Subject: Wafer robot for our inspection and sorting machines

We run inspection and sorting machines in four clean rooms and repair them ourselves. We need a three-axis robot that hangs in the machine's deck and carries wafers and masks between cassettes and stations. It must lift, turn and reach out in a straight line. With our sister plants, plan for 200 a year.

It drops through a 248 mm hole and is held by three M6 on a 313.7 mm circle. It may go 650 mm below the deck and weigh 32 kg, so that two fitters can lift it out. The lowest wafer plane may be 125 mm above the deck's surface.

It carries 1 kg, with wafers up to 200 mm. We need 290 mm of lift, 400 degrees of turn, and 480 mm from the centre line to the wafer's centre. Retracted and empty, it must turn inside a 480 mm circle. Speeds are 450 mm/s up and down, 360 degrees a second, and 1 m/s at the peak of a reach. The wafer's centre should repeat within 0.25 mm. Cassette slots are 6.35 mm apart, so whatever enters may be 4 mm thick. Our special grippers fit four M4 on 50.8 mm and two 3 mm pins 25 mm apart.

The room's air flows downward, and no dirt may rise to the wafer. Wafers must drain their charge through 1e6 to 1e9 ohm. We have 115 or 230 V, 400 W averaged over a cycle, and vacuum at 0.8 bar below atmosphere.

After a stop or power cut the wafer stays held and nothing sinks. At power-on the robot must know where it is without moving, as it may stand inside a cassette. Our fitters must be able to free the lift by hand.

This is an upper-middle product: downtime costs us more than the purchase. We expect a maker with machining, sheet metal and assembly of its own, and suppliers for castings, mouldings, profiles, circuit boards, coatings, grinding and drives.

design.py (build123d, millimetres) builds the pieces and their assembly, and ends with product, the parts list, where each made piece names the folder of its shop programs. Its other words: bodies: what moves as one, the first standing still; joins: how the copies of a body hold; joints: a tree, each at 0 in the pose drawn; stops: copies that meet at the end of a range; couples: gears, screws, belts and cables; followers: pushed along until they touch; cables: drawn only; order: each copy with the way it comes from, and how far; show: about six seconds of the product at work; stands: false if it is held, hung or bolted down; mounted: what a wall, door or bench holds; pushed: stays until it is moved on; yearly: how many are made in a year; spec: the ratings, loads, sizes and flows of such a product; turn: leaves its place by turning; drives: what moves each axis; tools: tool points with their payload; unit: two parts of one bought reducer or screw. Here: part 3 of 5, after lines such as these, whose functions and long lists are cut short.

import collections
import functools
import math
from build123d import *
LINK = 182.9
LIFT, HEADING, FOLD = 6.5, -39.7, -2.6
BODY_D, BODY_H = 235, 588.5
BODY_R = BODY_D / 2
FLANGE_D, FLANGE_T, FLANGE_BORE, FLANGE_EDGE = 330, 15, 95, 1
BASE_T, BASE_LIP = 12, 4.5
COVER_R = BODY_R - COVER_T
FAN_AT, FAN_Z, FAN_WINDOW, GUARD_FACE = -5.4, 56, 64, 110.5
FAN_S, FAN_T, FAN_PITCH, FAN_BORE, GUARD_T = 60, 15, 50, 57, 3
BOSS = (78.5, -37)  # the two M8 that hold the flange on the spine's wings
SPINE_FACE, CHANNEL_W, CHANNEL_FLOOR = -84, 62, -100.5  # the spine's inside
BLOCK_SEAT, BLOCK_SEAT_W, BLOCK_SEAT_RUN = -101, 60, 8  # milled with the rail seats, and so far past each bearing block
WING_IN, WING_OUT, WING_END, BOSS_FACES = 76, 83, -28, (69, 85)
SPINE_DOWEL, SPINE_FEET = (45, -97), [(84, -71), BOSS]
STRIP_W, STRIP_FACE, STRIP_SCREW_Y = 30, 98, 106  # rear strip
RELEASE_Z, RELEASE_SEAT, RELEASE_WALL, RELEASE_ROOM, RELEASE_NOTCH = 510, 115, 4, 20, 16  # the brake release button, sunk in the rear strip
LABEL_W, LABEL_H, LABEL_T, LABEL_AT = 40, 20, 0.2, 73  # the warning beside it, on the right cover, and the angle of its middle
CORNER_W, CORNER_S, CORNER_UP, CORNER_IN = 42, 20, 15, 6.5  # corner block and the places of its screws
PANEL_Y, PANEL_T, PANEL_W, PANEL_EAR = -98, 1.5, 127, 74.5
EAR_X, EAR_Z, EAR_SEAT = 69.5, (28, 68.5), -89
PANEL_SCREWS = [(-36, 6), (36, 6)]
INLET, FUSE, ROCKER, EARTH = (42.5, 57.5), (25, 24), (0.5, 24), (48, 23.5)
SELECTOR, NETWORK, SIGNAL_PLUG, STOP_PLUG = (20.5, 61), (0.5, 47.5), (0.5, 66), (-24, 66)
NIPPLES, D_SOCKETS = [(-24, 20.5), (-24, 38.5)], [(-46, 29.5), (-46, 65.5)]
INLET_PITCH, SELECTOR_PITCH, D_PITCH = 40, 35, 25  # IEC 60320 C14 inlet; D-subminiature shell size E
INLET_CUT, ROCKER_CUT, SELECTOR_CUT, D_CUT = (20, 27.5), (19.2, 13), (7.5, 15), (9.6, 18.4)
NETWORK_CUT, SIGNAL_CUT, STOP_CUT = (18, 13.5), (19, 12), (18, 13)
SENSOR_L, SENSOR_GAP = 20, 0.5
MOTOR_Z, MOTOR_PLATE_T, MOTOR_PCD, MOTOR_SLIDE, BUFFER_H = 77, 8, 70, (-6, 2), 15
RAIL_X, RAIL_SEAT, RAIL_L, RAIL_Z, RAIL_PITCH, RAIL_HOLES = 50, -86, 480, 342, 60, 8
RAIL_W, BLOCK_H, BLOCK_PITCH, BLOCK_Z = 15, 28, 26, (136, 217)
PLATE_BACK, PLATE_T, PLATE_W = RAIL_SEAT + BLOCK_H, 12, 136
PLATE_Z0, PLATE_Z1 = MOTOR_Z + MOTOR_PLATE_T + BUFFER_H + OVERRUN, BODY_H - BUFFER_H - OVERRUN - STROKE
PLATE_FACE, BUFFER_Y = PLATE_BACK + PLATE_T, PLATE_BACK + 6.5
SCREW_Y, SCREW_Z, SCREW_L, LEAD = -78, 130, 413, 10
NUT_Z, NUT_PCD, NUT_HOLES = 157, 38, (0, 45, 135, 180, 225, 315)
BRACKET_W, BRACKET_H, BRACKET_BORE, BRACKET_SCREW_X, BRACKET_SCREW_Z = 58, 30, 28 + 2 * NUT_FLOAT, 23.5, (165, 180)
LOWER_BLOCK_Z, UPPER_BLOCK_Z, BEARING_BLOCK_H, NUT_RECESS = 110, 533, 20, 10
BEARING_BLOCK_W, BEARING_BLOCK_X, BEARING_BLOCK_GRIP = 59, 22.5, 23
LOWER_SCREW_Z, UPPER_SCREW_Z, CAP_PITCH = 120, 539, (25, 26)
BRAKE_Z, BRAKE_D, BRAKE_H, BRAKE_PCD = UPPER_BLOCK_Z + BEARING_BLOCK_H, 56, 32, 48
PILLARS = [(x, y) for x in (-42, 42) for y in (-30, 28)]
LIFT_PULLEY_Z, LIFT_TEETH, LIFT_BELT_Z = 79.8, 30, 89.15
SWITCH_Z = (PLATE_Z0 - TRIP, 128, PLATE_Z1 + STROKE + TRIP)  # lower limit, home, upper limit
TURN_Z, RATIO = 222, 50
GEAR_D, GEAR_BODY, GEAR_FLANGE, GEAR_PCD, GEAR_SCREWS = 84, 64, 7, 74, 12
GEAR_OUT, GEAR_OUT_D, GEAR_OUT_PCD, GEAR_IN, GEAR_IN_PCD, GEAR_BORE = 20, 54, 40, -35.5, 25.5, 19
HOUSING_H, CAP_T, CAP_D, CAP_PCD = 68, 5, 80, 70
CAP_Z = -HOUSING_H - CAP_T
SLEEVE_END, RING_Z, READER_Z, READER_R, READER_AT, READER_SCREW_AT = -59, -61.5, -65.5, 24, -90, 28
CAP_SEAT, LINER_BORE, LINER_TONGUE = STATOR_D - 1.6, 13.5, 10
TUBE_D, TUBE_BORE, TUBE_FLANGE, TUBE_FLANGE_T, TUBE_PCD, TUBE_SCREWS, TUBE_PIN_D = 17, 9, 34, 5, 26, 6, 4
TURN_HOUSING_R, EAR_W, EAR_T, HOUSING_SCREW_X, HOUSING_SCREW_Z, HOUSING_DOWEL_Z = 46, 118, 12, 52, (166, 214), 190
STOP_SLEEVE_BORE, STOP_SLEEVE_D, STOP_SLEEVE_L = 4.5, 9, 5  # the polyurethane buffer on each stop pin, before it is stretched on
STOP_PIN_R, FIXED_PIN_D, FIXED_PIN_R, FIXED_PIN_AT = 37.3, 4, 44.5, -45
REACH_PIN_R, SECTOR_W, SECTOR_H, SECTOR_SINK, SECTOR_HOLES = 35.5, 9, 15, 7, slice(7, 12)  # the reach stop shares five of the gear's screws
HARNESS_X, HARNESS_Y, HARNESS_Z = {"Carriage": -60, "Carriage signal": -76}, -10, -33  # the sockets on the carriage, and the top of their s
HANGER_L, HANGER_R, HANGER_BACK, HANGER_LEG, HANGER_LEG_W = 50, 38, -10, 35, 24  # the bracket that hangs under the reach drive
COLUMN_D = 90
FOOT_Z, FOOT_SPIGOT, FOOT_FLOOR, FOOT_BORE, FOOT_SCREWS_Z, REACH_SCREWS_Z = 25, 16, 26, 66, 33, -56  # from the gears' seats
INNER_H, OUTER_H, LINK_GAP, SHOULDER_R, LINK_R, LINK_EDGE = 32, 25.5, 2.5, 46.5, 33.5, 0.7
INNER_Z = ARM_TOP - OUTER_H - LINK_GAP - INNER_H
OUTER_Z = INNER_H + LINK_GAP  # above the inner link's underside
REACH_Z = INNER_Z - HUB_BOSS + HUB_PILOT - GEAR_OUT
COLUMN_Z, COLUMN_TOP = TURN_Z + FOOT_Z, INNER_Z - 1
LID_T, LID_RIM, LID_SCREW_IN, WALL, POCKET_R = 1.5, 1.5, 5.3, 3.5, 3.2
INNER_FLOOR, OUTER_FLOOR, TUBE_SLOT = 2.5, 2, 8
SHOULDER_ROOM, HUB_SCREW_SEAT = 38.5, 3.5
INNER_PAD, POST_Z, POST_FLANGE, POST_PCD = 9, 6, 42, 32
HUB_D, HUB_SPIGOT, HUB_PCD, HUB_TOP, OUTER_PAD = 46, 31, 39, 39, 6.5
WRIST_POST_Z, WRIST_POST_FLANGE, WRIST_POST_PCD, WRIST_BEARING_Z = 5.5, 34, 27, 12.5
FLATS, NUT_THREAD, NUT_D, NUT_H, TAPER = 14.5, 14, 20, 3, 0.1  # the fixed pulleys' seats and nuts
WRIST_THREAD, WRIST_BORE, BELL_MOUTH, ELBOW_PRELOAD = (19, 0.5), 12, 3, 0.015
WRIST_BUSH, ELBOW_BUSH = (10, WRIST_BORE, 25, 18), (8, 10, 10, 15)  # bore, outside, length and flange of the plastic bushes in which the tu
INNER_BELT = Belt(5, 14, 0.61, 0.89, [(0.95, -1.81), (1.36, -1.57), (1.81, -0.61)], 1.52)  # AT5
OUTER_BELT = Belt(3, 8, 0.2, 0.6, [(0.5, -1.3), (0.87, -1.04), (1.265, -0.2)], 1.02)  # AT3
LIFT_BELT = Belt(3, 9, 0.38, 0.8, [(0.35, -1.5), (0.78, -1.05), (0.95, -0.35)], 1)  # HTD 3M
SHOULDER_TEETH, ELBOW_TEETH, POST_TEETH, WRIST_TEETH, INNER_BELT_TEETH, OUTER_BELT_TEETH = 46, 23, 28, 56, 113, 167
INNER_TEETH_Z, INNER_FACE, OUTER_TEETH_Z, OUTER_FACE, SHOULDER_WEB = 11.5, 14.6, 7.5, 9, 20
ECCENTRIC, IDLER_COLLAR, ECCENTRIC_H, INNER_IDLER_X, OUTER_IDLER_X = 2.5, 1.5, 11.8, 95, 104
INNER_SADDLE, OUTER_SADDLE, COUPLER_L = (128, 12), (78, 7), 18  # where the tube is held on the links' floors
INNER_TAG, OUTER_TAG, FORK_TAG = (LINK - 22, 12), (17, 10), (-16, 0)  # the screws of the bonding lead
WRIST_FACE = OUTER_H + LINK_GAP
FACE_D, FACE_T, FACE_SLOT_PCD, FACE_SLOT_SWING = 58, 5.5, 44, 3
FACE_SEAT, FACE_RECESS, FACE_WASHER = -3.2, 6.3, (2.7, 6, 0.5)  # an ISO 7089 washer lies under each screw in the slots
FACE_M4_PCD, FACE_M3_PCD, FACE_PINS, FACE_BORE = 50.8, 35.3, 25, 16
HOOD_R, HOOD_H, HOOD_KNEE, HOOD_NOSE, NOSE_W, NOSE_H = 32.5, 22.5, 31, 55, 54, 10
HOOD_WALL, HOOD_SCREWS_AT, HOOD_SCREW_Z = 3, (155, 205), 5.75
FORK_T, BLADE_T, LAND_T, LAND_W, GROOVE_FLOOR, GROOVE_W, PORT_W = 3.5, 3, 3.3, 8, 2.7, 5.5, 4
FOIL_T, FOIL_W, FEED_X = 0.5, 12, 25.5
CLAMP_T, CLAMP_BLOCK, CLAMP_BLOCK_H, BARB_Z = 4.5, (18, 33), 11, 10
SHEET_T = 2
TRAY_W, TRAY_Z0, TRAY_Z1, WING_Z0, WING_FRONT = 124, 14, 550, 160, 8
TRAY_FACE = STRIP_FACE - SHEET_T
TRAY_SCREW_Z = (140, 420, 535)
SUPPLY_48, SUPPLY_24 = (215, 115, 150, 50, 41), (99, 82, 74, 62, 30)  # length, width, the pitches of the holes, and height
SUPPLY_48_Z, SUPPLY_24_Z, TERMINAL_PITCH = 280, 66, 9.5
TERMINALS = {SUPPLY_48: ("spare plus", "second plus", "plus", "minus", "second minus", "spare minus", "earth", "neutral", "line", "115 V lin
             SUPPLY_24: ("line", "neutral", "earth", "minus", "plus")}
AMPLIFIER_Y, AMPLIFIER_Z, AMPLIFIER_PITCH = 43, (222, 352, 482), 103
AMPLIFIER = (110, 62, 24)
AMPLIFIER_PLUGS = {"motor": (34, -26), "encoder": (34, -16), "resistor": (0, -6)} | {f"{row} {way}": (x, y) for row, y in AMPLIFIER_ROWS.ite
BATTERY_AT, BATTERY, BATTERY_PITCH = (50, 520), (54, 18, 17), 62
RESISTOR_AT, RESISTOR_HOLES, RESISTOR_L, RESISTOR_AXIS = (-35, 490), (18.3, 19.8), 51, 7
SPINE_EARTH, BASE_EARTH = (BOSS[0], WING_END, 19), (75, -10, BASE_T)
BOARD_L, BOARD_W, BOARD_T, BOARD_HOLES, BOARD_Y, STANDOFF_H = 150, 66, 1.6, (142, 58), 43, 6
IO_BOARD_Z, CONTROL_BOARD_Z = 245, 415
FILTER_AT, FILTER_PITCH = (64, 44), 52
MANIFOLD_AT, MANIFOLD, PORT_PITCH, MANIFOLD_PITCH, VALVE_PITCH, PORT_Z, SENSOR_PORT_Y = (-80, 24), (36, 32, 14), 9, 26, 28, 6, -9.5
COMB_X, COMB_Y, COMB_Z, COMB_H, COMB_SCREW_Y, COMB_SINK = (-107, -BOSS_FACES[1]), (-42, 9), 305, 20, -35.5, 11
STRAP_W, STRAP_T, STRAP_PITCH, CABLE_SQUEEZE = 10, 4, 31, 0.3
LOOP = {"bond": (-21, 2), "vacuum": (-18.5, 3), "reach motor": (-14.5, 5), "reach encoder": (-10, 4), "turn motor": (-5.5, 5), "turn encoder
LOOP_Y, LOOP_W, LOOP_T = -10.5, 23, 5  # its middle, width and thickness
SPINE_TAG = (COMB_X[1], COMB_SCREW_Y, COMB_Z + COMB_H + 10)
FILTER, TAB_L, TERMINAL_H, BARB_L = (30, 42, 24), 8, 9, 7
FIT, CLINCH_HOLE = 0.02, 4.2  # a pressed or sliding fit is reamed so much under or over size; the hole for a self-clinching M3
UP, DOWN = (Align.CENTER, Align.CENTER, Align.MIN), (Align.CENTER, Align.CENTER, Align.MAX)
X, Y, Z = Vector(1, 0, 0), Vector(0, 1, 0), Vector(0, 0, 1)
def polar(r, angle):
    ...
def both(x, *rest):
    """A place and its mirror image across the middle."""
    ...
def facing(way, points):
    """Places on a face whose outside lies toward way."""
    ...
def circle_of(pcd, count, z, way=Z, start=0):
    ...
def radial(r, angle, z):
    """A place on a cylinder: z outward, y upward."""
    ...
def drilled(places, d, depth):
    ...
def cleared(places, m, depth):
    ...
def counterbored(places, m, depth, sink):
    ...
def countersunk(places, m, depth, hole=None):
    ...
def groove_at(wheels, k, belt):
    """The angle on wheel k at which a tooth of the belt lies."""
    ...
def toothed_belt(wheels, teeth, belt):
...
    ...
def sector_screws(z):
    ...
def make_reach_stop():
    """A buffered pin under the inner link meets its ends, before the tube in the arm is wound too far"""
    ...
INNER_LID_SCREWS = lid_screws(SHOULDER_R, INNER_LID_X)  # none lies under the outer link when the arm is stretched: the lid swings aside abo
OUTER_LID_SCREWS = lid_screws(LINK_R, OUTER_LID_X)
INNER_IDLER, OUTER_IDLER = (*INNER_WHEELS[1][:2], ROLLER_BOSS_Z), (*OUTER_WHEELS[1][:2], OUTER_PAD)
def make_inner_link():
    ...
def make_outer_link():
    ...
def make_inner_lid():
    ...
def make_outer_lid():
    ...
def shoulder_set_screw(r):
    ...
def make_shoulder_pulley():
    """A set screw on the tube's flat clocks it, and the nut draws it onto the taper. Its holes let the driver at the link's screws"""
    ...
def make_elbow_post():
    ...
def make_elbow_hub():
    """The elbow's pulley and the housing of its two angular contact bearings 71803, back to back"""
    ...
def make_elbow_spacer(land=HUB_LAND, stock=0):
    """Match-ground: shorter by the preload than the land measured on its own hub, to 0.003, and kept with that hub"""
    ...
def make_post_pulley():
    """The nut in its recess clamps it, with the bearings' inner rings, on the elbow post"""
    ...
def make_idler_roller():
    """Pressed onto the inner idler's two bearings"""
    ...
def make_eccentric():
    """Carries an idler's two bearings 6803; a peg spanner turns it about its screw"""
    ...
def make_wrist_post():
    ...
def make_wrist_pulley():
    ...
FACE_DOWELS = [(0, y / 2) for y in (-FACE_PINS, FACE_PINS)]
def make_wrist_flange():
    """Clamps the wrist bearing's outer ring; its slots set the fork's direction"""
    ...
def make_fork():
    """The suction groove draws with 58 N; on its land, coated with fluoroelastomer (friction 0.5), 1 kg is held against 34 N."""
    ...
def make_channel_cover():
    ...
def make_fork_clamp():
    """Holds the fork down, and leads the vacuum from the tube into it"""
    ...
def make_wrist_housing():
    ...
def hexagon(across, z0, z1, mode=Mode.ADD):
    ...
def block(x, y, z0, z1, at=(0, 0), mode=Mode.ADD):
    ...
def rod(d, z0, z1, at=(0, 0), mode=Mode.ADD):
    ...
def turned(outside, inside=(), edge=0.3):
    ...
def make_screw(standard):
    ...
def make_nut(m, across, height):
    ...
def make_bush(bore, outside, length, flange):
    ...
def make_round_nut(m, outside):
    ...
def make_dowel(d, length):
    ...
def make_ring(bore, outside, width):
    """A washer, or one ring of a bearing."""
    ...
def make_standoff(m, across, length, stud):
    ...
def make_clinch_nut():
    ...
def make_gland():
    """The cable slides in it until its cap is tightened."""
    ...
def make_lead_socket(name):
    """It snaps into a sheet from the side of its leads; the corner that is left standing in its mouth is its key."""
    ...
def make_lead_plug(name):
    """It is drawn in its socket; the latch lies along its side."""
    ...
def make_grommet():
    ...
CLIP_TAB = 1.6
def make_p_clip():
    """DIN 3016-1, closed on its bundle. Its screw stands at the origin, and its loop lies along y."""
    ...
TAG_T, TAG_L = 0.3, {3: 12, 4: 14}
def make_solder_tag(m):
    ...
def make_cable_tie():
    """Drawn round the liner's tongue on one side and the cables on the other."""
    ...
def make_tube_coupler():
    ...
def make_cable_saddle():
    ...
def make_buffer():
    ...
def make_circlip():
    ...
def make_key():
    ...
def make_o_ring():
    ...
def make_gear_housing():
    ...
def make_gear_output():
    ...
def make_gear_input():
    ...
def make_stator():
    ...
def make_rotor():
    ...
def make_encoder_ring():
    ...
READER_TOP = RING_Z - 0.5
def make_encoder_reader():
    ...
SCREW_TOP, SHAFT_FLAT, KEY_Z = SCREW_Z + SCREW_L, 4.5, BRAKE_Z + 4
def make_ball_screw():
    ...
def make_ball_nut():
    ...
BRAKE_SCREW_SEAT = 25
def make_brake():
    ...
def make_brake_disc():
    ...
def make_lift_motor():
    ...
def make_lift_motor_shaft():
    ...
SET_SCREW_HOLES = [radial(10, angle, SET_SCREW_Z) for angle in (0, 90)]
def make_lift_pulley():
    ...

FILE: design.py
def make_lift_belt():
    return toothed_belt(LIFT_WHEELS, LIFT_TEETH - 2 * SCREW_Y // LIFT_BELT.pitch, LIFT_BELT)


def make_inner_belt():
    return toothed_belt(INNER_WHEELS, INNER_BELT_TEETH, INNER_BELT)


def make_outer_belt():
    return toothed_belt(OUTER_WHEELS, OUTER_BELT_TEETH, OUTER_BELT)


def rail_section(play):
    w, waist = RAIL_W / 2 + play, 5.5 + play
    half = [(w, -play), (w, 6.8), (waist, 8.7), (waist, 10.2), (w, 12), (w, 14.2 + play), (w - 0.8, 15 + play)]
    with BuildSketch(Plane.YZ) as section:
        Polygon(*half, *[(-y, z) for y, z in half[::-1]], align=None)
    return section.sketch


RAIL_SINK, BLOCK_HOLES = 5.3, facing(Z, [(x / 2, y / 2, BLOCK_H) for x in (-BLOCK_PITCH, BLOCK_PITCH) for y in (-BLOCK_PITCH, BLOCK_PITCH)])


def make_rail():
    with BuildPart() as rail:
        extrude(rail_section(0), RAIL_L / 2, both=True)
        counterbored(facing(Z, [(z - RAIL_Z, 0, 15) for _, z in RAIL_SCREWS[:RAIL_HOLES]]), 4, 15, RAIL_SINK)
    return rail.part


def make_rail_block():
    with BuildPart() as runner:
        block(39.4, 34, 4.3, BLOCK_H)
        block(61.4, 33, 4.3, BLOCK_H - 1.2)
        extrude(rail_section(0.15), 31, both=True, mode=Mode.SUBTRACT)
        drilled(BLOCK_HOLES, 4, 5)
    return runner.part


# ================================================================ bought electrics and pneumatics
def make_fan():
    with BuildPart() as frame:
        with BuildSketch():
            RectangleRounded(FAN_S, FAN_S, 4)
            Circle(FAN_BORE / 2, mode=Mode.SUBTRACT)
            with GridLocations(FAN_PITCH, FAN_PITCH, 2, 2):
                Circle(1.75, mode=Mode.SUBTRACT)
        extrude(amount=FAN_T)
        rod(29, 0, 2.4)
        with PolarLocations(21, 4, 45):
            Box(16, 3, 2.4, align=UP)
    return frame.part


def make_fan_rotor():
    with BuildPart() as rotor:
        rod(29, 2.8, FAN_T - 0.5)
        with PolarLocations(20, 7):
            with Locations(Location((0, 0, 8.6), (35, 0, 0))):
                Box(14, 14, 1)
    return rotor.part


def make_fan_guard():
    with BuildPart() as guard:
        with BuildSketch():
            RectangleRounded(FAN_S, FAN_S, 3)
            Circle(FAN_BORE / 2, mode=Mode.SUBTRACT)
            for side in (47, 36, 25, 14):
                RectangleRounded(side, side, 0.3 * side)
                RectangleRounded(side - 3.2, side - 3.2, 0.3 * side - 1.6, mode=Mode.SUBTRACT)
            for angle in (45, -45):
                Rectangle(FAN_BORE + 1, 1.8, rotation=angle)
            with PolarLocations(25.8, 4):
                Rectangle(6, 1.8)
        extrude(amount=GUARD_T)
        countersunk(circle_of(FAN_PITCH * math.sqrt(2), 4, GUARD_T, start=45), 3, GUARD_T)
    return guard.part


def terminal(supply, name):
    """Where the wire enters one of a supply's screw terminals."""
    names = TERMINALS[supply]
    return supply[0] / 2, (names.index(name) - (len(names) - 1) / 2) * TERMINAL_PITCH, TERMINAL_H


def supply_threads(supply):
    return facing(-Z, [(x / 2, y / 2, 0) for x in (-supply[2], supply[2]) for y in (-supply[3], supply[3])])


def make_supply(supply, m, depth):
    length, width, _, _, height = supply
    with BuildPart() as case:
        block(length, width, 0, height)
        block(17, width, 6, height, (length / 2 - 8.5, 0), Mode.SUBTRACT)
        block(13, len(TERMINALS[supply]) * TERMINAL_PITCH + 1.5, 6, 18, (length / 2 - 6.5, 0))
        for name in TERMINALS[supply]:
            block(10, 8, 12, 18, (length / 2 - 5, terminal(supply, name)[1]), Mode.SUBTRACT)
            rod(6, 12, 14, (length / 2 - 5, terminal(supply, name)[1]))
        with Locations((-8.5, 0, height)):
            with GridLocations(8, 1, length // 8 - 4, 1):
                Box(3, width - 20, 2, mode=Mode.SUBTRACT)
        drilled(supply_threads(supply), m, depth + 0.5)
    return case.part


def make_amplifier():
    length, width, height = AMPLIFIER
    with BuildPart() as case:
        block(length, width, 0, 2)
        block(length - 16, width, 2, height)
        for at in AMPLIFIER_PLUGS.values():
            block(12, 9, height, height + 9, at)
        cleared(facing(Z, both(AMPLIFIER_PITCH / 2, 0, 2)), 3, 2)
    return case.part


def make_battery_box():
    length, width, height = BATTERY
    with BuildPart() as case:
        block(length, width, 0, height)
        block(BATTERY_PITCH + 8, 10, 0, 2)
        cleared(facing(Z, both(BATTERY_PITCH / 2, 0, 2)), 3, 2)
    return case.part


def make_braking_resistor():
    along, across = RESISTOR_HOLES
    with BuildPart() as resistor:
        block(28, 14, 0, 2 * RESISTOR_AXIS)
        for side in (-1, 1):
            block(9, 7, 0, 2, (side * along / 2, side * 10.5))
            rod(3.2, 0, 2, (side * along / 2, side * across / 2), Mode.SUBTRACT)
        block(RESISTOR_L, 2, RESISTOR_AXIS - 1, RESISTOR_AXIS + 1)
    return resistor.part


def make_mains_filter():
    width, length, height = FILTER
    with BuildPart() as can:
        block(width, length, 0, height)
        fillet(can.edges().filter_by(Axis.Z), 3)
        block(12, FILTER_PITCH + 10, 0, 1)
        for x, in both(10):
            block(4.8, length + 2 * TAB_L, height - 6.4, height - 5.6, (x, 0))
        cleared(facing(Z, [(0, y / 2, 1) for y in (-FILTER_PITCH, FILTER_PITCH)]), 4, 1)
    return can.part


def make_valve():
    with BuildPart() as valve:
        block(VALVE_PITCH + 7, 10, 0, 5)
        block(19, 10, 5, 14)
        block(16, 12, 14, 34)
        cleared(facing(Z, both(VALVE_PITCH / 2, 0, 5)), 3, 5)
        drilled(facing(-Z, [(k * PORT_PITCH, 0, 0) for k in (-1, 0, 1)]), 2, 3)
    return valve.part


def make_barb():
    with BuildPart() as barb:
        add(turned([(3, -3, 0), (2.4, 0, BARB_L)], [(1.4, -3, BARB_L)]))
        hexagon(5, 0, 2.5)
        rod(1.4, 0, 2.5, mode=Mode.SUBTRACT)
    return barb.part


VACUUM_FILTER_L = 24


def make_vacuum_filter():
    return turned([(3, -3, 0), (8.5, 0, VACUUM_FILTER_L - 5), (2.4, VACUUM_FILTER_L - 5, VACUUM_FILTER_L)], [(1.4, -3, VACUUM_FILTER_L)])


def make_wafer_sensor():
    with BuildPart() as sensor:
        hexagon(9, 0, 5)
        rod(3, -3, 0)
    return sensor.part


def make_switch():
    """Inductive, M5 x 0.5; it senses toward +z"""
    return turned([(5, -SENSOR_L, 0)])


INLET_PINS = {"line": (7, -2), "neutral": (-7, -2), "earth": (0, 2)}

def make_inlet():
    """IEC 60320 C14."""
    with BuildPart() as inlet:
        with BuildSketch():
            Polygon(*[(x * sx, y * sy) for sx, sy, way in ((1, 1, 1), (-1, 1, -1), (-1, -1, 1), (1, -1, -1)) for x, y in [(25, 3.5), (15, 12)][::way]], align=None)
        extrude(amount=3)
        fillet(inlet.edges().filter_by(Axis.Z), 3)
        block(INLET_CUT[1] - 0.4, INLET_CUT[0] - 0.4, -16, 0)
        with BuildSketch(Plane.XY.offset(3)):
            Polygon((-12.3, -8.3), (12.3, -8.3), (12.3, 3.3), (7.3, 8.3), (-7.3, 8.3), (-12.3, 3.3), align=None)
        extrude(amount=-16.5, mode=Mode.SUBTRACT)
        for at in INLET_PINS.values():
            block(2, 4, -14, 1, at)
            block(0.8, 4.8, -16 - TAB_L, -16, at)
        countersunk(facing(Z, both(INLET_PITCH / 2, 0, 3)), 3, 3)
    return inlet.part


FUSE_DEPTH = 30


def make_fuse_holder():
    with BuildPart() as holder:
        add(turned([(10, -FUSE_DEPTH, -12), (12, -12, 0), (17, 0, 3), (12, 3, 9)], edge=0.6))
        block(12, 1.2, 7.8, 9, mode=Mode.SUBTRACT)
        for x, in both(3):
            block(0.8, 4.8, -FUSE_DEPTH - TAB_L, -FUSE_DEPTH, (x, 0))
    return holder.part


def snap_body(cut, depth):
    """A body that goes through the panel, with a barb behind it at each end."""
    block(cut[0] - 0.2, cut[1] - 0.2, -depth, 0)
    for side in (-1, 1):
        wedge = [(side * (cut[0] / 2 + dx), -2.5, -PANEL_T - dz) for dx, dz in ((-0.2, 0), (0.5, 0), (-0.2, 5))]
        add(Solid.extrude(Face(Wire.make_polygon(wedge)), Y * 5))


ROCKER_DEPTH, SOCKET_DEPTH = 12.5, 18


def make_rocker_switch():
    with BuildPart() as switch:
        block(21, 15, 0, 2)
        fillet(switch.edges().filter_by(Axis.Z), 1)
        snap_body(ROCKER_CUT, ROCKER_DEPTH)
        with BuildSketch(Plane.XZ):
            Polygon((-8, 2), (8, 2), (8, 5.5), (0, 2.8), (-8, 2.6), align=None)
        extrude(amount=5.3, both=True)
        for x in (0, 7):
            block(0.8, 4.8, -ROCKER_DEPTH - TAB_L, -ROCKER_DEPTH, (x, 0))
    return switch.part


SELECTOR_HOLES, D_HOLES = [facing(Z, [(0, y / 2, -PANEL_T) for y in (-pitch, pitch)]) for pitch in (SELECTOR_PITCH, D_PITCH)]
SELECTOR_TABS = (-4, 4)


def make_selector():
    with BuildPart() as switch:
        block(12, SELECTOR_PITCH + 6, -PANEL_T - 2.5, -PANEL_T)
        block(12, 24, -12, -PANEL_T)
        block(SELECTOR_CUT[0] - 0.4, SELECTOR_CUT[1] - 0.4, -PANEL_T, -0.5)
        block(SELECTOR_CUT[0] - 1, 8, -0.5, 1, (0, -3))
        for y in SELECTOR_TABS:
            block(4.8, 0.8, -12 - TAB_L, -12, (0, y))
        drilled(SELECTOR_HOLES, 3, 2.5)
    return switch.part


def make_network_socket():
    """IEC 60603-7, eight ways."""
    with BuildPart() as socket:
        block(NETWORK_CUT[0] + 1.6, NETWORK_CUT[1] + 1.6, 0, 2)
        snap_body(NETWORK_CUT, SOCKET_DEPTH)
        block(11.9, 7, -12, 2, (0, -1), Mode.SUBTRACT)
        block(6, 3, -12, 2, (0, 3.5), Mode.SUBTRACT)
    return socket.part


def make_multiway(cut, ways, pitch, out):
    with BuildPart() as socket:
        block(cut[0] + 1.6, cut[1] + 1.6, 0, 1.2)
        block(cut[0], cut[1] - 2, 1.2, out)
        snap_body(cut, SOCKET_DEPTH)
        with Locations((0, 0, out)):
            with GridLocations(pitch, 4.2, ways // 2, 2):
                Box(pitch - 0.9, 3.3, 14, mode=Mode.SUBTRACT)
    return socket.part


def make_d_connector(male):
    """IEC 60807-3, shell size E, nine ways."""
    with BuildPart() as connector:
        block(12.5, 30.8, -PANEL_T - 3, -PANEL_T)
        block(10.5, 19, -SOCKET_DEPTH, -PANEL_T)
        with BuildSketch(Plane.XY.offset(-PANEL_T)) as shell:
            Trapezoid(17.8, 8.8, 80, rotation=90)
            fillet(shell.vertices(), 2.4)
        extrude(amount=6.5)
        if male:
            extrude(offset(shell.sketch, -0.5, mode=Mode.PRIVATE).moved(Pos(0, 0, 1)), 6.5, Z, mode=Mode.SUBTRACT)
        for k in range(9):
            rod(1, -1, 4 if male else 5, (1.42 * (-1) ** k, 1.385 * (k - 4)), Mode.ADD if male else Mode.SUBTRACT)
        drilled(D_HOLES, 3, 3)
    return connector.part


BUTTON_DEPTH, BUTTON_TABS = 23, (-2.5, 2.5)


def make_release_button():
    with BuildPart() as button:
        add(turned([(10, 5 - BUTTON_DEPTH, -12), (12, -12, 0), (14, 0, 1.5), (9, 1.5, 1.8)]))
        for x in BUTTON_TABS:
            block(0.5, 2.2, -BUTTON_DEPTH, 5 - BUTTON_DEPTH, (x, 0))
    return button.part


def make_release_label():
    """Bent round the right cover, beside the button"""
    spread = math.degrees(LABEL_W / BODY_R)
    with BuildPart() as label:
        with BuildSketch(Plane.XZ.rotated((0, 0, LABEL_AT - spread / 2))):
            with Locations((BODY_R, RELEASE_Z)):
                Rectangle(LABEL_T, LABEL_H, align=(Align.MIN, Align.CENTER))
        revolve(axis=Axis.Z, revolution_arc=spread)
    return label.part


NIPPLE_IN = 13


def make_nipple():
    with BuildPart() as nipple:
        add(turned([(2.4, -NIPPLE_IN, -7), (5, -7, 4), (4, 4, 7), (5, 7, 11)], edge=0.5))
        hexagon(8, 0, 4)
        rod(1.4, -NIPPLE_IN, 11, mode=Mode.SUBTRACT)
    return nipple.part


def make_ring_terminal():
    with BuildPart() as lug:
        rod(8, 0, 0.8)
        block(8, 4, 0, 0.8, (5, 0))
        block(7, 4.4, 0, 4.4, (10, 0))
        rod(4.3, 0, 0.8, mode=Mode.SUBTRACT)
    return lug.part


# ================================================================ places
HERE, FLIP = Location(), Rot(180, 0, 0)
CARRIAGE = Pos(0, 0, LIFT)
COLUMN = CARRIAGE * Rot(0, 0, HEADING)
TURN_SEAT, TURN_OUTPUT = CARRIAGE * Pos(0, 0, TURN_Z), COLUMN * Pos(0, 0, TURN_Z)
LINER, REACH_DRIVE = TURN_SEAT * Rot(0, 0, 180), COLUMN * Pos(0, 0, REACH_Z)
DRIVES, REACH_OUTPUT = [TURN_SEAT, REACH_DRIVE], REACH_DRIVE * Rot(0, 0, SHOULDER_ANGLE)
SHOULDER = COLUMN * Pos(0, 0, INNER_Z)
INNER = SHOULDER * Rot(0, 0, SHOULDER_ANGLE)
ELBOW = INNER * Pos(LINK, 0, 0)
HUB = ELBOW * Rot(0, 0, ELBOW_ANGLE)
OUTER = HUB * Pos(0, 0, OUTER_Z)
WRIST_POST = OUTER * Pos(LINK, 0, 0)
WRIST = WRIST_POST * Rot(0, 0, WRIST_ANGLE)
FACE = WRIST * Pos(0, 0, WRIST_FACE)
IDLERS = [INNER * Pos(INNER_IDLER), OUTER * Pos(OUTER_IDLER)]
IDLER_BEARINGS = [idler * Pos(0, 0, IDLER_COLLAR + dz) for idler in IDLERS for dz in (0, 5)]
SHOULDER_BEARING, ELBOW_BEARINGS = INNER * Pos(0, 0, INNER_PAD - 5), [ELBOW * Pos(0, 0, z) for z in (INNER_TEETH_Z, HUB_TOP - 5)]
STOP_PINS = [TURN_OUTPUT * Pos(STOP_PIN_R, 0, FOOT_UNDERSIDE - STOP_SLEEVE_L), INNER * Pos(-REACH_PIN_R, 0, -STOP_SLEEVE_L)]
SWITCH_FACES = facing(-X, [(PLATE_W / 2 + SENSOR_GAP, BUFFER_Y, z) for z in SWITCH_Z])
SWITCH_NUTS = facing(X, [(WING_OUT, BUFFER_Y, z) for z in SWITCH_Z])
SCREW_AXIS = Pos(0, SCREW_Y, 0)
MOTOR_SHAFT, BALL_SCREW = [Pos(*wheel[:2], 0) * Rot(0, 0, groove_at(LIFT_WHEELS, k, LIFT_BELT)) for k, wheel in enumerate(LIFT_WHEELS)]
LIFT_PULLEYS = [shaft * Pos(0, 0, LIFT_PULLEY_Z) for shaft in (MOTOR_SHAFT, BALL_SCREW)]
BALL_NUT = CARRIAGE * SCREW_AXIS * Pos(0, 0, NUT_Z)
MOTOR_PLATE_TOP = MOTOR_Z + MOTOR_PLATE_T
CORNER = Pos(0, CORNER_Y, BODY_H)
FAN = FAN_FRAME * Location(Plane(origin=(GUARD_FACE - GUARD_T, 0, FAN_Z), x_dir=Y, z_dir=-X))
MANIFOLD_PLACE, FILTER_PLACE = Pos(*MANIFOLD_AT, BASE_T), Pos(*FILTER_AT, BASE_T)
VALVE = MANIFOLD_PLACE * Pos(0, -5, MANIFOLD[2])
PORTS = [MANIFOLD_PLACE * p for p in facing(-Y, [(k * PORT_PITCH, -MANIFOLD[1] / 2, PORT_Z) for k in (-1, 0, 1)])]
WRIST_BARB = FACE * facing(-X, [(CLAMP_BLOCK[0], 0, BARB_Z)])[0]
WAFER_SENSOR = MANIFOLD_PLACE * SENSOR_PORT[0]
CLINCH_NUTS = facing(Y, [p for z in EAR_Z for p in both(EAR_X, SPINE_FACE + PANEL_T, z)]) + [FAN_FRAME * p * FLIP for p in fan_holes(FAN_BACK - SHEET_T)] + [p * FLIP for p in amplifier_holes(-SHEET_T) + resistor_holes(STRIP_FACE) + battery_holes(-SHEET_T)]
EARTH_LUGS = [on_panel(*EARTH, -PANEL_T - dz, 60) * FLIP for dz in (3.2, 8.1)] + [Location(Plane(origin=p, x_dir=-X, z_dir=way)) for p, way in ((SPINE_EARTH, Y), (BASE_EARTH, Z))]
GLAND_PLACES = [seat * Pos(*spot, CAP_Z) * FLIP for seat in DRIVES for spot in GLANDS.values()]
SOCKETS = {name: TURN_SEAT * Pos(x, HARNESS_Y, HARNESS_Z) * Rot(0, 0, -90) for name, x in HARNESS_X.items()} | {use.title(): REACH_DRIVE * Pos(*spot, SHELF_Z) for use, spot in GLANDS.items()}
CLIP = REACH_DRIVE * Location(Plane(origin=clip_screw(HANGER_LEG)[0].position, x_dir=X, z_dir=-Y))
RELEASE_BUTTON = Location(Plane(origin=(0, RELEASE_SEAT, RELEASE_Z), x_dir=X, z_dir=Y))
SADDLES = [INNER * Pos(*INNER_SADDLE, INNER_FLOOR), OUTER * Pos(*OUTER_SADDLE, OUTER_FLOOR), TURN_SEAT * Location(Plane(origin=(-TURN_HOUSING_R, LOOP["vacuum"][0], 4 - HOUSING_H), x_dir=Z, z_dir=-X))]
TUBE_UP = 1.65  # the tube's middle above a link's floor
COUPLER, CARRIAGE_COUPLER = [saddle * Pos(0, 0, TUBE_UP) * Rot(0, 90, 0) for saddle in SADDLES[::2]]


def upright(at, out, along=Z):
    """A part that lies on an upright face, its length along."""
    return Location(Plane(origin=at, x_dir=along, z_dir=out))


SUPPLY_48_PLACE, SUPPLY_24_PLACE = upright((0, TRAY_FACE, SUPPLY_48_Z), -Y, -Z), upright((0, TRAY_FACE, SUPPLY_24_Z), -Y)
AMPLIFIERS = [upright((-TRAY_W / 2, AMPLIFIER_Y, z), -X) for z in AMPLIFIER_Z]  # lift, turn, reach
RESISTOR = upright((RESISTOR_AT[0], TRAY_FACE, RESISTOR_AT[1]), -Y)
BATTERY_BOX = upright((TRAY_W / 2, *BATTERY_AT), X, Y)
STRAPS = [frame * upright((x, LOOP_Y, z), -X) for frame, (x, z) in ((HERE, COMB_STRAP), (CARRIAGE, ANCHOR_STRAP))]
FRAME_TAGS = [upright(SPINE_TAG, -X, Y), TURN_SEAT * upright(HARNESS_SCREWS[1].position - X * PANEL_T, -X, Y), CLIP * Pos(0, 0, CLIP_TAB) * Rot(0, 0, 90)]  # spine, carriage, column
ARM_TAGS = [INNER * Pos(*INNER_TAG, INNER_PAD) * Rot(0, 0, 180), OUTER * Pos(*OUTER_TAG, OUTER_PAD), FACE * Pos(*FORK_TAG, FORK_T + CLAMP_T)]
IO_BOARD, CONTROL_BOARD = [upright((TRAY_W / 2 + STANDOFF_H, BOARD_Y, z), X) for z in (IO_BOARD_Z, CONTROL_BOARD_Z)]


def on(frame, places):
    return [frame * p for p in places]


def lying(points, z):
    return facing(Z, [(*p, z) for p in points])


def on_plate(points, y):
    return on(CARRIAGE, facing(Y, [(x, y, z) for x, z in points]))


# ================================================================ fixings: what is held, the standard, the body, the places
# Screws and nuts on the ball screw, the carriage, the column and the arm go in with medium threadlocker.
CAP, SUNK, BUTTON, DOWEL, HARD_PIN = "ISO4762 ", "ISO10642 ", "ISO7380 ", "ISO2338 ", "ISO8734 "
FIXINGS = {
    "flange": (CAP + "M8x20", "frame", lying(both(*BOSS), BODY_H + FLANGE_T - 10)),
    "flange dowels": (DOWEL + "6x16", "frame", lying(both(*SPINE_DOWEL), BODY_H - 8)),
    "corner block": (CAP + "M5x25", "frame", on(CORNER, facing(-Z, both(CORNER_UP, 0, 3 - CORNER_S)))),
    "strip head": (CAP + "M5x20", "frame", facing(Y, both(CORNER_IN, COVER_R - 6, CORNER_Z))),
    "strip foot": (SUNK + "M5x20", "frame", facing(-Z, [(0, STRIP_SCREW_Y, 0)])),
    "base": (SUNK + "M4x12", "frame", facing(-Z, [(*p, 0) for p in BASE_SCREWS])),
    "covers": (SUNK + "M4x8", "frame", round_the_body(COVER_SCREWS + REAR_SCREWS, BODY_R)),
    "panel ears": (CAP + "M3x8", "frame", facing(-Y, [p for z in EAR_Z for p in both(EAR_X, EAR_SEAT, z)])),
    "panel foot": (BUTTON + "M3x8", "frame", [on_panel(*p) for p in PANEL_SCREWS]),
    "inlet": (SUNK + "M3x8", "frame", pair(INLET, INLET_PITCH, 3)),
    "selector": (BUTTON + "M3x4", "frame", pair(SELECTOR, SELECTOR_PITCH)),
    "earth": (BUTTON + "M4x16", "frame", [on_panel(*EARTH)]),
    "spine earth": (BUTTON + "M4x8", "frame", [EARTH_LUGS[2] * Pos(0, 0, 1.7)]),
    "base earth": (BUTTON + "M4x8", "frame", [EARTH_LUGS[3] * Pos(0, 0, 1.7)]),
    "rails": (CAP + "M4x16", "frame", facing(Y, [(x, RAIL_SEAT + 15 - RAIL_SINK, z) for x, z in RAIL_SCREWS])),
    "bearing blocks": (CAP + "M5x30", "frame", facing(Y, [p for z in (LOWER_SCREW_Z, UPPER_SCREW_Z) for p in both(BEARING_BLOCK_X, BLOCK_SEAT + BEARING_BLOCK_GRIP, z)])),
    "bearing cap": (SUNK + "M3x8", "frame", on(SCREW_AXIS, lying(CAP_SCREWS, SCREW_Z + 3))),
    "brake": (CAP + "M3x30", "frame", on(SCREW_AXIS, circle_of(BRAKE_PCD, 3, BRAKE_Z + BRAKE_SCREW_SEAT, start=90))),
    "lift motor": (CAP + "M4x16", "frame", lying(MOTOR_SCREWS, MOTOR_PLATE_TOP + 0.8)),
    "motor plate": (CAP + "M5x16", "frame", lying(PILLARS, MOTOR_PLATE_TOP)),
    "fan bracket": (CAP + "M4x12", "frame", on(FAN_FRAME, lying(FAN_FEET, BASE_T + SHEET_T))),
    "fan": (SUNK + "M3x22", "frame", on(FAN_FRAME, fan_holes(GUARD_FACE))),
    "mains filter": (CAP + "M4x12", "frame", on(FILTER_PLACE, lying([(0, y / 2) for y in (-FILTER_PITCH, FILTER_PITCH)], 1))),
    "manifold": (CAP + "M4x20", "frame", on(MANIFOLD_PLACE, lying(both(MANIFOLD_PITCH / 2, 10), MANIFOLD[2]))),
    "valve": (CAP + "M3x10", "frame", on(VALVE, lying(both(VALVE_PITCH / 2, 0), 5))),
    "cable comb": (CAP + "M4x20", "frame", comb_screws(COMB_X[0] + COMB_SINK)),
    "cable strap": (SUNK + "M3x10", "frame", strap_screws(COMB_STRAP[0] - STRAP_T, COMB_STRAP[1])),
    "spine tag": (BUTTON + "M4x8", "frame", [FRAME_TAGS[0] * Pos(0, 0, TAG_T)]),
    "tray": (BUTTON + "M4x8", "frame", facing(-Y, [(0, TRAY_FACE, z) for z in TRAY_SCREW_Z])),
    "48 V supply": (BUTTON + "M4x6", "frame", supply_holes(SUPPLY_48, SUPPLY_48_Z, STRIP_FACE)),
    "24 V supply": (BUTTON + "M3x4", "frame", supply_holes(SUPPLY_24, SUPPLY_24_Z, STRIP_FACE)),
    "amplifiers": (BUTTON + "M3x6", "frame", amplifier_holes(2)),
    "resistor": (BUTTON + "M3x6", "frame", resistor_holes(TRAY_FACE - 2)),
    "battery box": (BUTTON + "M3x6", "frame", battery_holes(2)),
    "boards": (BUTTON + "M3x6", "frame", board_holes(STANDOFF_H + BOARD_T)),
    "motor pulley": ("ISO4026 M4x5", "lift motor", [LIFT_PULLEYS[0] * p * Pos(0, 0, dz) for p, dz in zip(SET_SCREW_HOLES, (SHAFT_FLAT - 5, 0))]),
    "screw pulley": ("ISO4026 M4x5", "ball screw", [LIFT_PULLEYS[1] * p * Pos(0, 0, dz) for p, dz in zip(SET_SCREW_HOLES, (SHAFT_FLAT - 5, 0))]),
    "ball nut": (CAP + "M5x40", "carriage", on(BALL_NUT, nut_screws(BRACKET_H))),
    "rail blocks": (CAP + "M4x12", "carriage", on_plate(BLOCK_SCREWS, PLATE_FACE - 4.5)),
    "nut bracket": (CAP + "M5x16", "carriage", on_plate(BRACKET_SCREWS, PLATE_FACE - 5.5)),
    "turn housing": (CAP + "M6x20", "carriage", on_plate(HOUSING_SCREWS, PLATE_FACE + EAR_T - 2)),
    "housing dowels": (DOWEL + "5x16", "carriage", on_plate(both(HOUSING_SCREW_X, HOUSING_DOWEL_Z), PLATE_FACE - 8)),
    "fixed pin": (HARD_PIN + "4x12", "carriage", [TURN_SEAT * Pos(*polar(FIXED_PIN_R, FIXED_PIN_AT), -8)]),
    "cable anchor": (CAP + "M3x16", "carriage", on(CARRIAGE, anchor_screws(PLATE_BACK + 3.5))),
    "anchor strap": (SUNK + "M3x10", "carriage", on(CARRIAGE, strap_screws(ANCHOR_STRAP[0] - STRAP_T, ANCHOR_STRAP[1]))),
    "carriage bracket": (BUTTON + "M4x8", "carriage", [TURN_SEAT * HARNESS_SCREWS[0] * Pos(0, 0, PANEL_T), FRAME_TAGS[1] * Pos(0, 0, TAG_T)]),
    "turn tube": (CAP + "M4x12", "carriage", on(LINER, circle_of(TUBE_PCD, TUBE_SCREWS // 2, CAP_Z - TUBE_FLANGE_T, -Z))),
    "reach tube": (CAP + "M4x12", "column", on(REACH_DRIVE, circle_of(TUBE_PCD, TUBE_SCREWS, CAP_Z - TUBE_FLANGE_T, -Z))),
    "tube pin": (HARD_PIN + "4x12", "column", [REACH_DRIVE * Pos(*TUBE_PIN, READER_Z) * FLIP]),
    "column bracket": (BUTTON + "M4x8", "column", on(REACH_DRIVE, facing(-Z, [(*p, SHELF_Z - PANEL_T) for p in HANGERS]))),
    "clip": (BUTTON + "M4x10", "column", on(REACH_DRIVE, clip_screw(HANGER_LEG + PANEL_T))),
    "stop pin": (HARD_PIN + "5x14", "column", STOP_PINS[:1]),
    "turn dowel": (DOWEL + "3x8", "column", [TURN_OUTPUT * Pos(*OUTPUT_DOWEL, GEAR_OUT - 4)]),
    "column foot": (CAP + "M3x10", "column", on(TURN_OUTPUT, circle_of(GEAR_OUT_PCD, GEAR_SCREWS, FOOT_FLOOR))),
    "column": (SUNK + "M3x8", "column", on(TURN_OUTPUT, column_screws(COLUMN_D / 2, FOOT_SCREWS_Z))),
    "reach housing": (SUNK + "M3x8", "column", on(REACH_DRIVE, column_screws(COLUMN_D / 2, REACH_SCREWS_Z))),
    "reach stop": (CAP + "M3x20", "column", on(REACH_DRIVE, sector_screws(GEAR_FLANGE + SECTOR_H - SECTOR_SINK))),
    "shoulder pulley": ("ISO4026 M3x8", "column", on(SHOULDER, shoulder_set_screw(FLATS / 2 + 8))),
    "reach pin": (HARD_PIN + "5x14", "inner link", STOP_PINS[1:]),
    "reach dowel": (DOWEL + "3x8", "inner link", [REACH_OUTPUT * Pos(*OUTPUT_DOWEL, GEAR_OUT - 4)]),
    "inner link": (CAP + "M3x10", "inner link", on(INNER, circle_of(GEAR_OUT_PCD, GEAR_SCREWS, HUB_SCREW_SEAT))),
    "elbow post": (SUNK + "M4x10", "inner link", on(ELBOW, circle_of(POST_PCD, 4, 0, -Z, 45))),
    "inner idler": (CAP + "M4x18", "inner link", [IDLERS[0] * Pos(ECCENTRIC, 0, ECCENTRIC_H)]),
    "inner lid": (SUNK + "M2.5x6", "inner link", on(INNER, lying(INNER_LID_SCREWS, INNER_H))),
    "inner tag": (BUTTON + "M3x5", "inner link", [ARM_TAGS[0] * Pos(0, 0, TAG_T)]),
    "outer link": (CAP + "M3x8", "outer link", on(OUTER, circle_of(HUB_PCD, 6, OUTER_PAD - 3.3))),
    "wrist post": (SUNK + "M3x10", "outer link", on(WRIST_POST, circle_of(WRIST_POST_PCD, 4, 0, -Z, 45))),
    "outer idler": (CAP + "M4x18", "outer link", [IDLERS[1] * Pos(ECCENTRIC, 0, ECCENTRIC_H)]),
    "outer lid": (SUNK + "M2.5x6", "outer link", on(OUTER, lying(OUTER_LID_SCREWS, OUTER_H))),
    "outer tag": (BUTTON + "M3x5", "outer link", [ARM_TAGS[1] * Pos(0, 0, TAG_T)]),
    "wrist flange": (CAP + "M2.5x8", "hand", on(FACE, circle_of(FACE_SLOT_PCD, 6, FACE_SEAT + FACE_WASHER[2]))),
    "fork dowels": (DOWEL + "3x10", "hand", on(FACE, lying(FACE_DOWELS, -2.5))),
    "fork": (CAP + "M4x12", "hand", on(FACE, circle_of(FACE_M4_PCD, 4, FORK_T + CLAMP_T, start=45))),
    "fork tag": (BUTTON + "M3x8", "hand", [ARM_TAGS[2] * Pos(0, 0, TAG_T)]),
    "wrist housing": (SUNK + "M2.5x8", "hand", on(FACE, [radial(HOOD_R, a, HOOD_SCREW_Z) for a in HOOD_SCREWS_AT])),
}
for axis, seat, holder, count in (("turn", TURN_SEAT, "carriage", GEAR_SCREWS), ("reach", REACH_DRIVE, "column", SECTOR_HOLES.start)):
    FIXINGS |= {f"{axis} gear": (CAP + "M3x12", holder, on(seat, circle_of(GEAR_PCD, GEAR_SCREWS, GEAR_FLANGE)[:count])),
                f"{axis} rotor": (CAP + "M3x30", f"{axis} rotor", on(seat, circle_of(GEAR_IN_PCD, 6, RING_Z, -Z))),
                f"{axis} reader": (CAP + "M2.5x8", holder, on(seat * READER_TURN, lying(READER_SCREWS, READER_TOP))),
                f"{axis} cap": (CAP + "M4x12", holder, on(seat, circle_of(CAP_PCD, 4, CAP_Z, -Z, 45)))}


def places_of(standard):
    return [p for kind, _, places in FIXINGS.values() if kind == standard for p in places]


def fixing(standard):
    return make_dowel(*map(int, standard.split()[1].split("x"))) if standard.startswith((DOWEL, HARD_PIN)) else make_screw(standard)


if __name__ == "__main__":
    rail, rail_block, eccentric, amplifier = make_rail(), make_rail_block(), make_eccentric(), make_amplifier()
    gear_housing, gear_output, gear_input, stator, rotor = make_gear_housing(), make_gear_output(), make_gear_input(), make_stator(), make_rotor()
    rotor_sleeve, encoder_ring, encoder_reader, motor_cap = make_rotor_sleeve(), make_encoder_ring(), make_encoder_reader(), make_motor_cap()
    lift_pulley, buffer, switch, barb, nipple = make_lift_pulley(), make_buffer(), make_switch(), make_barb(), make_nipple()
    pillar, jack_screw, clinch_nut = make_standoff(5, 8, MOTOR_Z - BASE_T, 8), make_standoff(3, 4.75, 5, 5), make_clinch_nut()
    gland, hanger, strap, coupler, vacuum_filter = make_gland(), make_standoff(4, 7, HANGER_L, 6), make_cable_strap(), make_tube_coupler(), make_vacuum_filter()
    assembly = Compound(children=[
        HERE * make_spine(),  # Spine-1
        Pos(0, 0, BODY_H) * make_flange(),  # Flange-1
        HERE * make_base_plate(),  # Base plate-1
        HERE * make_rear_strip(),  # Rear strip-1
        CORNER * make_corner_block(),  # Corner block-1
        RELEASE_BUTTON * make_release_button(),  # Release button-1
        RELEASE_BUTTON * Pos(0, 0, -RELEASE_WALL) * FLIP * make_nut(12, 14, 3),  # Release button nut-1
        HERE * make_left_cover(),  # Left cover-1
        HERE * make_right_cover(),  # Right cover-1
        HERE * make_release_label(),  # Release label-1
        HERE * make_panel(),  # Panel-1
        on_panel(*INLET, turn=90) * make_inlet(),  # Mains inlet-1
        *[p * FLIP * make_nut(3, 5.5, 2.4) for p in pair(INLET, INLET_PITCH, -PANEL_T)],  # Inlet nut
        on_panel(*FUSE) * make_fuse_holder(),  # Fuse holder-1
        on_panel(*FUSE, -PANEL_T) * FLIP * make_nut(12, 15, 2.5),  # Fuse holder nut-1
        on_panel(*ROCKER) * make_rocker_switch(),  # Mains switch-1
        on_panel(*SELECTOR) * make_selector(),  # Voltage selector-1
        on_panel(*NETWORK) * make_network_socket(),  # Network socket-1
        on_panel(*SIGNAL_PLUG) * make_multiway(SIGNAL_CUT, 12, 3, 5),  # Signal socket-1
        on_panel(*STOP_PLUG) * make_multiway(STOP_CUT, 8, 4.2, 8),  # Stop socket-1
        on_panel(*D_SOCKETS[0]) * make_d_connector(True),  # Host plug-1
        on_panel(*D_SOCKETS[1]) * make_d_connector(False),  # Pendant socket-1
        *[p * jack_screw for at in D_SOCKETS for p in pair(at, D_PITCH)],  # Jack screw
        *[on_panel(*at) * nipple for at in NIPPLES],  # Hose nipple
        *[on_panel(*at, -PANEL_T) * FLIP * make_nut(5, 8, 2.7) for at in NIPPLES],  # Nipple nut
        *[on_panel(*EARTH, -PANEL_T - dz) * FLIP * make_nut(4, 7, 3.2) for dz in (0, 4.9, 9.8)],  # Earth nut
        *[p * Pos(0, 0, 0.8) * make_ring(4.1, 7.6, 0.9) for p in EARTH_LUGS],  # Earth lock washer
        *[p * clinch_nut for p in CLINCH_NUTS],  # Clinch nut
        *[p * make_ring_terminal() for p in EARTH_LUGS],  # Earth terminal
        FAN_FRAME * make_fan_bracket(),  # Fan bracket-1
        FAN * make_fan(),  # Fan-1
        FAN * make_fan_rotor(),  # Fan rotor-1
        FAN * FLIP * make_fan_guard(),  # Fan guard-1
        FILTER_PLACE * make_mains_filter(),  # Mains filter-1
        MANIFOLD_PLACE * make_manifold(),  # Manifold-1
        VALVE * make_valve(),  # Vacuum valve-1

        *[p * vacuum_filter for p in (PORTS[0], PORTS[2])],  # Vacuum filter
        WAFER_SENSOR * make_wafer_sensor(),  # Wafer sensor-1
        *[p * barb for p in (PORTS[1], WRIST_BARB)],  # Barb
        HERE * make_tray(),  # Tray-1
        SUPPLY_48_PLACE * make_supply(SUPPLY_48, 4, 4),  # Motor supply-1
        SUPPLY_24_PLACE * make_supply(SUPPLY_24, 3, 2),  # Logic supply-1
        *[p * amplifier for p in AMPLIFIERS],  # Servo amplifier
        RESISTOR * make_braking_resistor(),  # Braking resistor-1
        BATTERY_BOX * make_battery_box(),  # Battery box-1
        *[p * make_ring(3, CLINCH_HOLE, STANDOFF_H + SHEET_T) for p in board_holes(-SHEET_T)],  # Board standoff
        IO_BOARD * make_io_board(),  # IO board-1
        CONTROL_BOARD * make_control_board(),  # Control board-1
        HERE * make_cable_comb(),  # Cable comb-1
        CARRIAGE * make_cable_anchor(),  # Cable anchor-1
        *[p * strap for p in STRAPS],  # Cable strap
        TURN_SEAT * make_carriage_bracket(),  # Carriage bracket-1
        SOCKETS["Carriage"] * make_lead_socket("Carriage"),  # Carriage socket-1
        SOCKETS["Carriage"] * make_lead_plug("Carriage"),  # Carriage plug-1
        SOCKETS["Carriage signal"] * make_lead_socket("Carriage signal"),  # Carriage signal socket-1
        SOCKETS["Carriage signal"] * make_lead_plug("Carriage signal"),  # Carriage signal plug-1
        *[p * make_solder_tag(4) for p in FRAME_TAGS],  # Solder tag M4
        *[p * make_solder_tag(3) for p in ARM_TAGS],  # Solder tag M3
        LINER * Pos(0, 0, CAP_Z - TUBE_FLANGE_T - LINER_TONGUE + 3.5) * make_cable_tie(),  # Cable tie-1
        *[p * make_cable_saddle() for p in SADDLES],  # Cable saddle
        *[p * coupler for p in (COUPLER, CARRIAGE_COUPLER)],  # Tube coupler
        *[p * switch for p in SWITCH_FACES],  # Inductive switch
        *[p * make_nut(5, 8, 2.5) for p in SWITCH_NUTS],  # Switch nut
        *[upright((x, RAIL_SEAT, RAIL_Z), Y) * rail for x, in both(RAIL_X)],  # Rail
        *[CARRIAGE * upright((x, RAIL_SEAT, z), Y) * rail_block for x, in both(RAIL_X) for z in BLOCK_Z],  # Rail block
        BALL_SCREW * make_ball_screw(),  # Ball screw-1
        BALL_NUT * make_ball_nut(),  # Ball nut-1
        BALL_NUT * make_nut_bracket(),  # Nut bracket-1
        SCREW_AXIS * Pos(0, 0, LOWER_BLOCK_Z) * make_lower_bearing_block(),  # Lower bearing block-1
        SCREW_AXIS * Pos(0, 0, SCREW_Z) * make_bearing_cap(),  # Bearing cap-1
        *[SCREW_AXIS * Pos(0, 0, SCREW_Z - dz) * make_ring(17.6, 28, 8) for dz in (16, 8)],  # Thrust bearing outer ring
        *[SCREW_AXIS * Pos(0, 0, SCREW_Z - dz) * make_ring(12, 17.2, 8) for dz in (16, 8)],  # Thrust bearing inner ring
        SCREW_AXIS * Pos(0, 0, SCREW_Z - 21) * make_screw_spacer(),  # Screw spacer-1
        SCREW_AXIS * Pos(0, 0, SCREW_Z - 27) * make_nut(12, 18, 6),  # Screw lock nut-1
        SCREW_AXIS * Pos(0, 0, UPPER_BLOCK_Z) * make_upper_bearing_block(),  # Upper bearing block-1
        SCREW_AXIS * Pos(0, 0, SCREW_TOP) * make_ring(15.5, 26, 8),  # Floating bearing outer ring-1
        SCREW_AXIS * Pos(0, 0, SCREW_TOP) * make_ring(10, 15.1, 8),  # Floating bearing inner ring-1
        BALL_SCREW * Pos(0, 0, SCREW_TOP + 8) * make_circlip(),  # Circlip-1
        BALL_SCREW * Pos(3.8, 0, KEY_Z) * make_key(),  # Brake key-1
        SCREW_AXIS * Pos(0, 0, BRAKE_Z) * make_brake(),  # Brake-1
        BALL_SCREW * Pos(0, 0, BRAKE_Z) * make_brake_disc(),  # Brake disc-1
        *[p * pillar for p in lying(PILLARS, BASE_T)],  # Pillar
        Pos(0, 0, MOTOR_Z) * make_motor_plate(),  # Motor plate-1
        Pos(0, 0, MOTOR_Z) * make_lift_motor(),  # Lift motor-1
        MOTOR_SHAFT * Pos(0, 0, MOTOR_Z) * make_lift_motor_shaft(),  # Lift motor shaft-1
        *[p * make_ring(4.3, 9, 0.8) for p in lying(MOTOR_SCREWS, MOTOR_PLATE_TOP)],  # Motor washer
        *[p * lift_pulley for p in LIFT_PULLEYS],  # Lift pulley
        Pos(0, 0, LIFT_BELT_Z) * make_lift_belt(),  # Lift belt-1
        *[p * buffer for z in (MOTOR_PLATE_TOP, PLATE_Z1 + LIFT) for p in lying(both(RAIL_X, BUFFER_Y), z)],  # Buffer
        CARRIAGE * make_carriage_plate(),  # Carriage plate-1
        TURN_SEAT * make_turn_housing(),  # Turn housing-1
        REACH_DRIVE * make_reach_housing(),  # Reach housing-1
        *[p * gear_housing for p in DRIVES],  # Gear housing
        *[p * gear_output for p in (TURN_OUTPUT, REACH_OUTPUT)],  # Gear output
        *[p * gear_input for p in DRIVES],  # Gear input
        *[p * stator for p in DRIVES],  # Stator
        *[p * rotor for p in DRIVES],  # Rotor
        *[p * rotor_sleeve for p in DRIVES],  # Rotor sleeve
        *[p * encoder_ring for p in DRIVES],  # Encoder ring
        *[p * READER_TURN * encoder_reader for p in DRIVES],  # Encoder reader
        *[p * motor_cap for p in DRIVES],  # Motor cap
        *[p * gland for p in GLAND_PLACES],  # Cable gland
        *[REACH_DRIVE * Pos(*p, CAP_Z) * FLIP * hanger for p in HANGERS],  # Hanger
        REACH_DRIVE * make_column_bracket(),  # Column bracket-1
        REACH_DRIVE * Pos(0, 0, SHELF_Z) * make_grommet(),  # Grommet-1
        SOCKETS["Encoder"] * make_lead_socket("Encoder"),  # Encoder socket-1
        SOCKETS["Encoder"] * make_lead_plug("Encoder"),  # Encoder plug-1
        SOCKETS["Motor"] * make_lead_socket("Motor"),  # Motor socket-1
        SOCKETS["Motor"] * make_lead_plug("Motor"),  # Motor plug-1
        CLIP * make_p_clip(),  # Cable clip-1
        FRAME_TAGS[2] * Pos(0, 0, TAG_T) * make_nut(4, 7, 5),  # Clip nut-1
        LINER * make_cable_liner(),  # Cable liner-1
        REACH_DRIVE * make_shoulder_tube(),  # Shoulder tube-1
        REACH_DRIVE * make_reach_stop(),  # Reach stop-1
        TURN_SEAT * Rot(0, 0, FIXED_PIN_AT) * make_drag_ring(),  # Drag ring-1
        *[p * make_ring(STOP_SLEEVE_BORE, STOP_SLEEVE_D, STOP_SLEEVE_L) for p in STOP_PINS],  # Stop sleeve
        TURN_OUTPUT * make_column_foot(),  # Column foot-1
        COLUMN * Pos(0, 0, COLUMN_Z) * make_column(),  # Column-1
        INNER * make_inner_link(),  # Inner link-1
        INNER * Pos(0, 0, INNER_H - LID_T) * make_inner_lid(),  # Inner lid-1
        SHOULDER * make_shoulder_pulley(),  # Shoulder pulley-1
        *[p * make_round_nut(NUT_THREAD, NUT_D) for p in (SHOULDER * Pos(0, 0, SHOULDER_WEB), ELBOW * Pos(0, 0, ELBOW_NUT_Z))],  # Pulley nut
        SHOULDER_BEARING * make_ring(20.3, 26, 5),  # Thin bearing outer ring-1
        SHOULDER_BEARING * make_ring(TUBE_D, 19.9, 5),  # Thin bearing inner ring-1
        *[p * make_ring(20.3, 26, 5) for p in ELBOW_BEARINGS],  # Elbow bearing outer ring
        *[p * make_ring(TUBE_D, 19.9, 5) for p in ELBOW_BEARINGS],  # Elbow bearing inner ring
        ELBOW * make_elbow_post(),  # Elbow post-1
        ELBOW * Pos(0, 0, ELBOW_POST_TOP + 1) * FLIP * make_bush(*ELBOW_BUSH),  # Elbow bush-1
        HUB * make_elbow_hub(),  # Elbow hub-1
        ELBOW * Pos(0, 0, INNER_TEETH_Z + 5) * make_elbow_spacer(),  # Elbow spacer-1
        ELBOW * Pos(0, 0, OUTER_Z) * make_post_pulley(),  # Post pulley-1
        *[p * eccentric for p in IDLERS],  # Eccentric
        *[p * make_ring(20.3, 26, 5) for p in IDLER_BEARINGS],  # Idler outer ring
        *[p * make_ring(17, 19.9, 5) for p in IDLER_BEARINGS],  # Idler inner ring
        IDLERS[0] * make_idler_roller(),  # Idler roller-1
        INNER * Pos(0, 0, INNER_TEETH_Z + (INNER_FACE - INNER_BELT.width) / 2) * make_inner_belt(),  # Inner belt-1
        OUTER * make_outer_link(),  # Outer link-1
        OUTER * Pos(0, 0, OUTER_H - LID_T) * make_outer_lid(),  # Outer lid-1
        OUTER * Pos(0, 0, OUTER_TEETH_Z + (OUTER_FACE - OUTER_BELT.width) / 2) * make_outer_belt(),  # Outer belt-1
        WRIST_POST * make_wrist_post(),  # Wrist post-1
        WRIST_POST * Pos(0, 0, WRIST_POST_Z) * make_bush(*WRIST_BUSH),  # Wrist bush-1
        WRIST_POST * Pos(0, 0, WRIST_BEARING_Z) * make_ring(28.2, 36, 8),  # Wrist bearing outer ring-1
        WRIST_POST * Pos(0, 0, WRIST_BEARING_Z) * make_ring(20, 27.8, 8),  # Wrist bearing inner ring-1
        WRIST_POST * Pos(0, 0, WRIST_NUT_Z) * make_round_nut(WRIST_THREAD[0], 24),  # Wrist nut-1
        WRIST * make_wrist_pulley(),  # Wrist pulley-1
        FACE * make_wrist_flange(),  # Wrist flange-1
        *[p * make_ring(*FACE_WASHER) for p in on(FACE, circle_of(FACE_SLOT_PCD, 6, FACE_SEAT))],  # Wrist washer
        FACE * make_fork(),  # Fork-1
        FACE * make_channel_cover(),  # Channel cover-1
        FACE * make_fork_clamp(),  # Fork clamp-1
        FACE * Pos(FEED_X, 0, FORK_T + 0.6) * make_o_ring(),  # Fork seal-1
        FACE * make_wrist_housing(),  # Wrist housing-1
        *[p * fixing("ISO4762 M2.5x8") for p in places_of("ISO4762 M2.5x8")],  # Cap screw M2.5x8
        *[p * fixing("ISO4762 M3x8") for p in places_of("ISO4762 M3x8")],  # Cap screw M3x8
        *[p * fixing("ISO4762 M3x10") for p in places_of("ISO4762 M3x10")],  # Cap screw M3x10
        *[p * fixing("ISO4762 M3x12") for p in places_of("ISO4762 M3x12")],  # Cap screw M3x12
        *[p * fixing("ISO4762 M3x16") for p in places_of("ISO4762 M3x16")],  # Cap screw M3x16
